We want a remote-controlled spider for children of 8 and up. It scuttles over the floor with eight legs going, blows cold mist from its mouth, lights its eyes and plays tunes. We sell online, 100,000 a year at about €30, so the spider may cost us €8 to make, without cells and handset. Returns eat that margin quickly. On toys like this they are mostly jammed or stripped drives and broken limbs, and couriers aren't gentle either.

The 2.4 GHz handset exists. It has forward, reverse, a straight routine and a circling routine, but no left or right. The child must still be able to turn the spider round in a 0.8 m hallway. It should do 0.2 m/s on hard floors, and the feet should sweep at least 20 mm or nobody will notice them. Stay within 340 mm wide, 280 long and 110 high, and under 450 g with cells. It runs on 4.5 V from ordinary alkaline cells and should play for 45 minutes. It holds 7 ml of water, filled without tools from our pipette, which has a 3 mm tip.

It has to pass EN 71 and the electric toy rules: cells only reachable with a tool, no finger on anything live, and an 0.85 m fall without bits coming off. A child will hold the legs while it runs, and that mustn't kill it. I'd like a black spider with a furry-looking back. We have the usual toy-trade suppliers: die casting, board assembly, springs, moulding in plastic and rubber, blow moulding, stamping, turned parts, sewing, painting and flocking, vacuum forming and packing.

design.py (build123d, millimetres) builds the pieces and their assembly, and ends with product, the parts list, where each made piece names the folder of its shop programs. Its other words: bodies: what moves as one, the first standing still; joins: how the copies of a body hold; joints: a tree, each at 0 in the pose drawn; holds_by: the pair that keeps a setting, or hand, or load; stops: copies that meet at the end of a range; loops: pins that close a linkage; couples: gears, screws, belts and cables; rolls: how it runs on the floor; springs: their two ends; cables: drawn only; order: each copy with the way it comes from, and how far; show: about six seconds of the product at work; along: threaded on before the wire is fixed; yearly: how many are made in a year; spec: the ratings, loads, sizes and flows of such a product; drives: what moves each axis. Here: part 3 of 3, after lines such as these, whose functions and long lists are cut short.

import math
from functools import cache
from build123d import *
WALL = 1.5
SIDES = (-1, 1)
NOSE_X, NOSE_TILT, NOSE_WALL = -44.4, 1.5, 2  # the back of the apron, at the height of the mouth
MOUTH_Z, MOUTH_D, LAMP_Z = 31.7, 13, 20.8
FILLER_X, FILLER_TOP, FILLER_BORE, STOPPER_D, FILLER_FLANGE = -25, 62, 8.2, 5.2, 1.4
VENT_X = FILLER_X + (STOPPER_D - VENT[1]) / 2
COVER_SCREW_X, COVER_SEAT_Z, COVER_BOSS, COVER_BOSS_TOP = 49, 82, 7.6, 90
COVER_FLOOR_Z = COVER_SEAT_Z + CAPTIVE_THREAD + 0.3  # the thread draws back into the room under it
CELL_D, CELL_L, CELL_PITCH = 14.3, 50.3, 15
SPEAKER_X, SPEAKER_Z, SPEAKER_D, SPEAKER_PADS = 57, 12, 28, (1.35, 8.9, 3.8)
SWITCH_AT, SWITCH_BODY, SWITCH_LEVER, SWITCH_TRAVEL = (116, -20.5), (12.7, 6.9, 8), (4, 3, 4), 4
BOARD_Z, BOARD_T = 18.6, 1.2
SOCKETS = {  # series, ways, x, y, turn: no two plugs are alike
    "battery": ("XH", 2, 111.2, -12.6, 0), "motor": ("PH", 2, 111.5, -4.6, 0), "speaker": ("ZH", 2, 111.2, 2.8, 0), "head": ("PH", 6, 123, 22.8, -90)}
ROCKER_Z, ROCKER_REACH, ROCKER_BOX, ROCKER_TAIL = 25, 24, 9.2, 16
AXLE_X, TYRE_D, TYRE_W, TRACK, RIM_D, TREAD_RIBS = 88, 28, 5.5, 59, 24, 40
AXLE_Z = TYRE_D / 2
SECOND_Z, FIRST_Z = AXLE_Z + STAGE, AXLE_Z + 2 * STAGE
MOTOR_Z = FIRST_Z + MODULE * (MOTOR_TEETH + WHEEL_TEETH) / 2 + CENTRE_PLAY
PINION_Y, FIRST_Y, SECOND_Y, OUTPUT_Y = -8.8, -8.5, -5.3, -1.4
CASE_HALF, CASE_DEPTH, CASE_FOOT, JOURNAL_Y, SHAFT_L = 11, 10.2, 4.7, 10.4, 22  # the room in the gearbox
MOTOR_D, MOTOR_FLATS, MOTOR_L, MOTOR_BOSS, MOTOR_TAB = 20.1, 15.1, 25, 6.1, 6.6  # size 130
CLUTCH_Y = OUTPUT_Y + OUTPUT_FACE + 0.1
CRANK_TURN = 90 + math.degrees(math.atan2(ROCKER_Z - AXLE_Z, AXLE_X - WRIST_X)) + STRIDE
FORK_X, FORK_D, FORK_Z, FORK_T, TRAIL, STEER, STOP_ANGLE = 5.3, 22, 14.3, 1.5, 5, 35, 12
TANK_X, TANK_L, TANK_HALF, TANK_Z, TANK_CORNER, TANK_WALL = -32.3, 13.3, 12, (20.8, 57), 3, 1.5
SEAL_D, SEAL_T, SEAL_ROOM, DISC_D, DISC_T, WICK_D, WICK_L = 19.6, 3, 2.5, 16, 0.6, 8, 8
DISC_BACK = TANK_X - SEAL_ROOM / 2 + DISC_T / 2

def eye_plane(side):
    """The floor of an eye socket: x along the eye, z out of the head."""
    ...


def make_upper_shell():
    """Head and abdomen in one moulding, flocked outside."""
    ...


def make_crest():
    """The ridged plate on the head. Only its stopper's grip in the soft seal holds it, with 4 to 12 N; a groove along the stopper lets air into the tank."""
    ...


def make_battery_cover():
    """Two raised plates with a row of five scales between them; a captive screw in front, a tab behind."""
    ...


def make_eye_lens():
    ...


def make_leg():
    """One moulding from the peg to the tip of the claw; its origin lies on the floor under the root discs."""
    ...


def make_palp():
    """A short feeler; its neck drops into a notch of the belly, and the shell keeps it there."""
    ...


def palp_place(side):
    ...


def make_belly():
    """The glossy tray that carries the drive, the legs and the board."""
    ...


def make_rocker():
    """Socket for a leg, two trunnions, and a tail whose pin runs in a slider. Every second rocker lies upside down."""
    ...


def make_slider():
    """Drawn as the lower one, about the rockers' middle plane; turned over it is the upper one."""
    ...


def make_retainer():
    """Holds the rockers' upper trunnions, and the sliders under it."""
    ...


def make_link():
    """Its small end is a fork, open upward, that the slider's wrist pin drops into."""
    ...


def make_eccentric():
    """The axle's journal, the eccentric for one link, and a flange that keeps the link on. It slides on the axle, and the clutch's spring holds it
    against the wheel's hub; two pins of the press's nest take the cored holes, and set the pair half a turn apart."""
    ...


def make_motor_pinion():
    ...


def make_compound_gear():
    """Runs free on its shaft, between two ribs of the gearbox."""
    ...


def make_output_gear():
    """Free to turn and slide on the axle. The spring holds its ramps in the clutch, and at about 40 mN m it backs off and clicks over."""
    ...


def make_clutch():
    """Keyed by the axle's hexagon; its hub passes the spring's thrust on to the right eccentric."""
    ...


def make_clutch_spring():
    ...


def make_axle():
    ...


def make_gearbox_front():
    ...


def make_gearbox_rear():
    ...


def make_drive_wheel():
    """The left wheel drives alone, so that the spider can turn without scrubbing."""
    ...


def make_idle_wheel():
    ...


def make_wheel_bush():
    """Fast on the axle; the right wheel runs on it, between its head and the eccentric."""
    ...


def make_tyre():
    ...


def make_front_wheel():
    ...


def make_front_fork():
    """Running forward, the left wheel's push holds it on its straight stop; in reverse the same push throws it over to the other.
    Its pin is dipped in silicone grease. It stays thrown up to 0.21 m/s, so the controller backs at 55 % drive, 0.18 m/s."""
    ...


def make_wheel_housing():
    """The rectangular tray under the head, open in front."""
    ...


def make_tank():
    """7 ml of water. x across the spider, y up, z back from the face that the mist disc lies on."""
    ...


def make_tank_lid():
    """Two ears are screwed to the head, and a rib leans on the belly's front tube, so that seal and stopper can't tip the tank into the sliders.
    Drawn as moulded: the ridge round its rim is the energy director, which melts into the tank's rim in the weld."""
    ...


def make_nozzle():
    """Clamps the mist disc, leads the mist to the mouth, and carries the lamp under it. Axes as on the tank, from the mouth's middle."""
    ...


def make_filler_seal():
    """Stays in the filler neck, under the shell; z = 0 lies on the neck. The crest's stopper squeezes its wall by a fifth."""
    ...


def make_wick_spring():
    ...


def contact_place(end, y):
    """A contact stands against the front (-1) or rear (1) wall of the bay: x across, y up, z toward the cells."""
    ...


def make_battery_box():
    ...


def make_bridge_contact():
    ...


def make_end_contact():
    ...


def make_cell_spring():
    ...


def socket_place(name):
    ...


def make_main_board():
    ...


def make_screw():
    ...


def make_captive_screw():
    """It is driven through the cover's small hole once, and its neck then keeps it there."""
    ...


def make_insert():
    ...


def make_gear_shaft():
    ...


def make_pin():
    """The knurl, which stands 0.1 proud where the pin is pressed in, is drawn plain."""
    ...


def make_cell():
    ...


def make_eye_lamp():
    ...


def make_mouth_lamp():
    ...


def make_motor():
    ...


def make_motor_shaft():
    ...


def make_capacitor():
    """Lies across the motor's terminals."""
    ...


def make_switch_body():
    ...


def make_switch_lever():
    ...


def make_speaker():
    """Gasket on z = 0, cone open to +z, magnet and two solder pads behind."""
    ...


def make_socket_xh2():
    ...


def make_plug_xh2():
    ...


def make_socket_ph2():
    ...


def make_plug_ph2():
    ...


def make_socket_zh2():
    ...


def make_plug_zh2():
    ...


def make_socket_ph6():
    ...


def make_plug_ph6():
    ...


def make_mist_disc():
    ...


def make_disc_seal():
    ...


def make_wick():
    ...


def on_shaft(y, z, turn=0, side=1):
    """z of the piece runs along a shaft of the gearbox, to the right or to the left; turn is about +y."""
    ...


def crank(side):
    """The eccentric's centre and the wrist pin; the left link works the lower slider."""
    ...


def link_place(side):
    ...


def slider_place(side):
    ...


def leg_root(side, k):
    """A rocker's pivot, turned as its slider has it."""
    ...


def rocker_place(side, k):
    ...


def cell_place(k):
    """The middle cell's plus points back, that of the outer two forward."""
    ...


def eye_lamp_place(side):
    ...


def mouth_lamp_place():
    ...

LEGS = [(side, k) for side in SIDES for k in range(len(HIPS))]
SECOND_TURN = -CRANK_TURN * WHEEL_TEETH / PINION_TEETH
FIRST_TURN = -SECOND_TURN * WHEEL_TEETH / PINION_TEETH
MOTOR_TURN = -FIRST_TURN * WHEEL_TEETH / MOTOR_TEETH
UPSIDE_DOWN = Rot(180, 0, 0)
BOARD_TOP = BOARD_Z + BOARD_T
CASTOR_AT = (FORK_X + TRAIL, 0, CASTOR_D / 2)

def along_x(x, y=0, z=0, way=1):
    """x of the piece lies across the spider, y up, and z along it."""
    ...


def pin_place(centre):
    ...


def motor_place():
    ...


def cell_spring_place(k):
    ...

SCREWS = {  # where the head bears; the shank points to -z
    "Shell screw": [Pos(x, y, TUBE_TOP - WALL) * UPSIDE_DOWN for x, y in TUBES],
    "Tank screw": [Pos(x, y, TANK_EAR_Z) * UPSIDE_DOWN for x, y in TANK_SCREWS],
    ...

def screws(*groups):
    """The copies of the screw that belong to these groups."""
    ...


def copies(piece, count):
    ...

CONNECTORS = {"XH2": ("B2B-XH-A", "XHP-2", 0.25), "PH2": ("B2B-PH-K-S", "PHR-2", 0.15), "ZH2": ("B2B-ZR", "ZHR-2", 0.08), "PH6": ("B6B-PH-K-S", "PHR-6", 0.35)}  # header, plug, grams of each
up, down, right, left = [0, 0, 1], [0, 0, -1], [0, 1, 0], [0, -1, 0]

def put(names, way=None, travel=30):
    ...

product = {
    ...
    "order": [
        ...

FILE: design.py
        {"group": "bay", "steps": [put("Battery box-1"), put("End contact-1", up), *[put(f"@contact {n}", up) for n in (1, 2, 3)]]},
        {"group": "back", "steps": [put("Upper shell-1"), put("Insert-1", up, 20), *[put(f"@eye {n}", -eye_plane(side).z_dir, 8) for n, side in enumerate(SIDES, 1)],
                                    {"put": ["@tank"], "path": [[3, 0, 0], [0, 0, -60]]}, put(screws("Tank screw"), down, 50), put("@bay", down, 70), put(screws("Box screw"), down, 70)]},
        put([f"Plug {name}-1" for name in CONNECTORS], up, 15),  # two of them hang on the back's wires, and the back lies beside the belly meanwhile
        put("@back", up, 70),
        put(screws("Shell screw"), down, 60),
        *[put(f"Leg-{n}", Plane(leg_root(*leg)).x_dir, 20) for n, leg in enumerate(LEGS, 1)],
        put("Crest-1", up, 25),
        put(copies("Cell", 3), up, 40),
        {"put": ["Battery cover-1"], "path": [[-3.9, 0, 3.2], [0, 0, 30]]},
        put("Captive screw-1", up, 20),
    ],
    "show": [
        {"move": {"switch": SWITCH_TRAVEL}, "seconds": 0.5},
        {"light": True, "seconds": 0.5},
        {"move": {"axle": 1440}, "seconds": 3, "steady": True},
        {"move": {"steering": STEER}, "seconds": 0.4},  # the floor throws the fork over as the spider backs, and it then runs a curve
        {"move": {"axle": 720}, "seconds": 1.6, "steady": True},
    ],

    "spec": {
        "size": [240, 300, 100],
        "grams": 355,
        "volts": 4.5,
        "flows": [
            {"of": "water", "bar": 0, "in": [FILLER_X, 0, FILLER_TOP - 6], "out": [DISC_BACK + WICK_L / 2, 0, MOUTH_Z + WICK_D / 2 + 0.8], "bore": 1.2},
            {"of": "air", "bar": 0, "in": [TANK_X - SEAL_T, 0, MOUTH_Z], "out": [NOSE_X - 1, 0, MOUTH_Z], "bore": 6},  # the mist
            {"of": "air", "bar": 0, "in": [VENT_X, 0, FILLER_TOP + 3], "out": [VENT_X, 0, FILLER_TOP - 6], "bore": 0.4},  # the tank's vent
        ],
    },
}

if __name__ == "__main__":
    leg, rocker, palp, lens, slider, link, eccentric = make_leg(), make_rocker(), make_palp(), make_eye_lens(), make_slider(), make_link(), make_eccentric()
    compound, shaft, pin, tyre, screw, cell = make_compound_gear(), make_gear_shaft(), make_pin(), make_tyre(), make_screw(), make_cell()
    bridge, end_contact, cell_spring, eye_lamp = make_bridge_contact(), make_end_contact(), make_cell_spring(), make_eye_lamp()
    stages = ((FIRST_Y, FIRST_Z, FIRST_TURN), (SECOND_Y, SECOND_Z, SECOND_TURN))
    switch_place = Pos(*SWITCH_AT, BOARD_Z) * UPSIDE_DOWN
    on_board = {name: Pos(0, 0, BOARD_TOP) * socket_place(name) for name in SOCKETS}
    disc_place = along_x(TANK_X - SEAL_ROOM / 2, 0, MOUTH_Z)
    assembly = Compound(children=[
        Location() * make_belly(),  # Belly-1
        Location() * make_upper_shell(),  # Upper shell-1
        Location() * make_crest(),  # Crest-1
        Location() * make_battery_cover(),  # Battery cover-1
        *[eye_plane(side).offset(-WALL).location * lens for side in SIDES],  # Eye lens
        *[eye_lamp_place(side) * eye_lamp for side in SIDES],  # Eye lamp
        *[palp_place(side) * palp for side in SIDES],  # Palp
        *[leg_root(side, k) * Pos(ROCKER_REACH, 0, 0) * leg for side, k in LEGS],  # Leg
        *[rocker_place(side, k) * rocker for side, k in LEGS],  # Rocker
        *[slider_place(side) * slider for side in SIDES],  # Slider
        Location() * make_retainer(),  # Retainer-1
        *[link_place(side) * link for side in SIDES],  # Link
        *[pin_place(tuple(centre)) * pin for centre in (crank(-1)[1], crank(1)[1], CASTOR_AT)],  # Pin
        on_shaft(0, AXLE_Z, CRANK_TURN) * make_axle(),  # Axle-1
        *[on_shaft(side * JOURNAL_Y, AXLE_Z, CRANK_TURN + 180 * (side > 0), side) * eccentric for side in SIDES],  # Eccentric
        on_shaft(OUTPUT_Y, AXLE_Z, CRANK_TURN) * make_output_gear(),  # Output gear-1
        on_shaft(CLUTCH_Y, AXLE_Z, CRANK_TURN) * make_clutch(),  # Clutch-1
        on_shaft(-JOURNAL_Y, AXLE_Z) * make_clutch_spring(),  # Clutch spring-1
        on_shaft(-TRACK / 2, AXLE_Z, CRANK_TURN, -1) * make_drive_wheel(),  # Drive wheel-1
        on_shaft(TRACK / 2, AXLE_Z, CRANK_TURN) * make_idle_wheel(),  # Idle wheel-1
        on_shaft(TRACK / 2, AXLE_Z, CRANK_TURN) * make_wheel_bush(),  # Wheel bush-1
        *[on_shaft(side * TRACK / 2, AXLE_Z, CRANK_TURN, side) * tyre for side in SIDES],  # Tyre
        *[on_shaft(y, z, turn) * compound for y, z, turn in stages],  # Compound gear
        *[on_shaft(-SHAFT_L / 2, z) * shaft for _, z, _ in stages],  # Gear shaft
        on_shaft(PINION_Y, MOTOR_Z, MOTOR_TURN) * make_motor_pinion(),  # Motor pinion-1
        motor_place() * make_motor(),  # Motor-1
        motor_place() * make_motor_shaft(),  # Motor shaft-1
        motor_place() * Pos(0, 0, -MOTOR_L - 3) * make_capacitor(),  # Capacitor-1
        along_x(AXLE_X) * make_gearbox_front(),  # Gearbox front-1
        along_x(AXLE_X) * make_gearbox_rear(),  # Gearbox rear-1
        Pos(FORK_X, 0, 0) * make_front_fork(),  # Front fork-1
        Pos(*CASTOR_AT) * Rot(90, 0, 0) * make_front_wheel(),  # Front wheel-1
        Location() * make_wheel_housing(),  # Wheel housing-1
        along_x(TANK_X) * make_tank(),  # Tank-1
        along_x(TANK_X + TANK_L) * make_tank_lid(),  # Tank lid-1
        along_x(TANK_X, 0, MOUTH_Z) * make_nozzle(),  # Nozzle-1
        disc_place * make_mist_disc(),  # Mist disc-1
        disc_place * make_disc_seal(),  # Disc seal-1
        along_x(DISC_BACK, 0, MOUTH_Z) * make_wick(),  # Wick-1
        along_x(DISC_BACK + WICK_L, 0, MOUTH_Z) * make_wick_spring(),  # Wick spring-1
        mouth_lamp_place() * make_mouth_lamp(),  # Mouth lamp-1
        Pos(FILLER_X, 0, FILLER_TOP) * make_filler_seal(),  # Filler seal-1
        Location() * make_battery_box(),  # Battery box-1
        *[contact_place(end, -end * CELL_PITCH / 2) * bridge for end in SIDES],  # Bridge contact
        *[contact_place(end, end * CELL_PITCH) * end_contact for end in SIDES],  # End contact
        *[cell_spring_place(k) * cell_spring for k in (-1, 0, 1)],  # Cell spring
        *[cell_place(k) * cell for k in (-1, 0, 1)],  # Cell
        Pos(0, 0, BOARD_Z) * make_main_board(),  # Main board-1
        switch_place * make_switch_body(),  # Switch body-1
        switch_place * make_switch_lever(),  # Switch lever-1
        on_board["battery"] * make_socket_xh2(),  # Socket XH2-1
        on_board["battery"] * make_plug_xh2(),  # Plug XH2-1
        on_board["motor"] * make_socket_ph2(),  # Socket PH2-1
        on_board["motor"] * make_plug_ph2(),  # Plug PH2-1
        on_board["speaker"] * make_socket_zh2(),  # Socket ZH2-1
        on_board["speaker"] * make_plug_zh2(),  # Plug ZH2-1
        on_board["head"] * make_socket_ph6(),  # Socket PH6-1
        on_board["head"] * make_plug_ph6(),  # Plug PH6-1
        Pos(SPEAKER_X, 0, SPEAKER_Z) * Rot(0, 0, -90) * UPSIDE_DOWN * make_speaker(),  # Speaker-1
        Pos(COVER_SCREW_X, 0, COVER_SEAT_Z) * make_insert(),  # Insert-1
        Pos(COVER_SCREW_X, 0, COVER_FLOOR_Z + WALL) * make_captive_screw(),  # Captive screw-1
        *[place * screw for places in SCREWS.values() for place in places],  # Screw
    ])
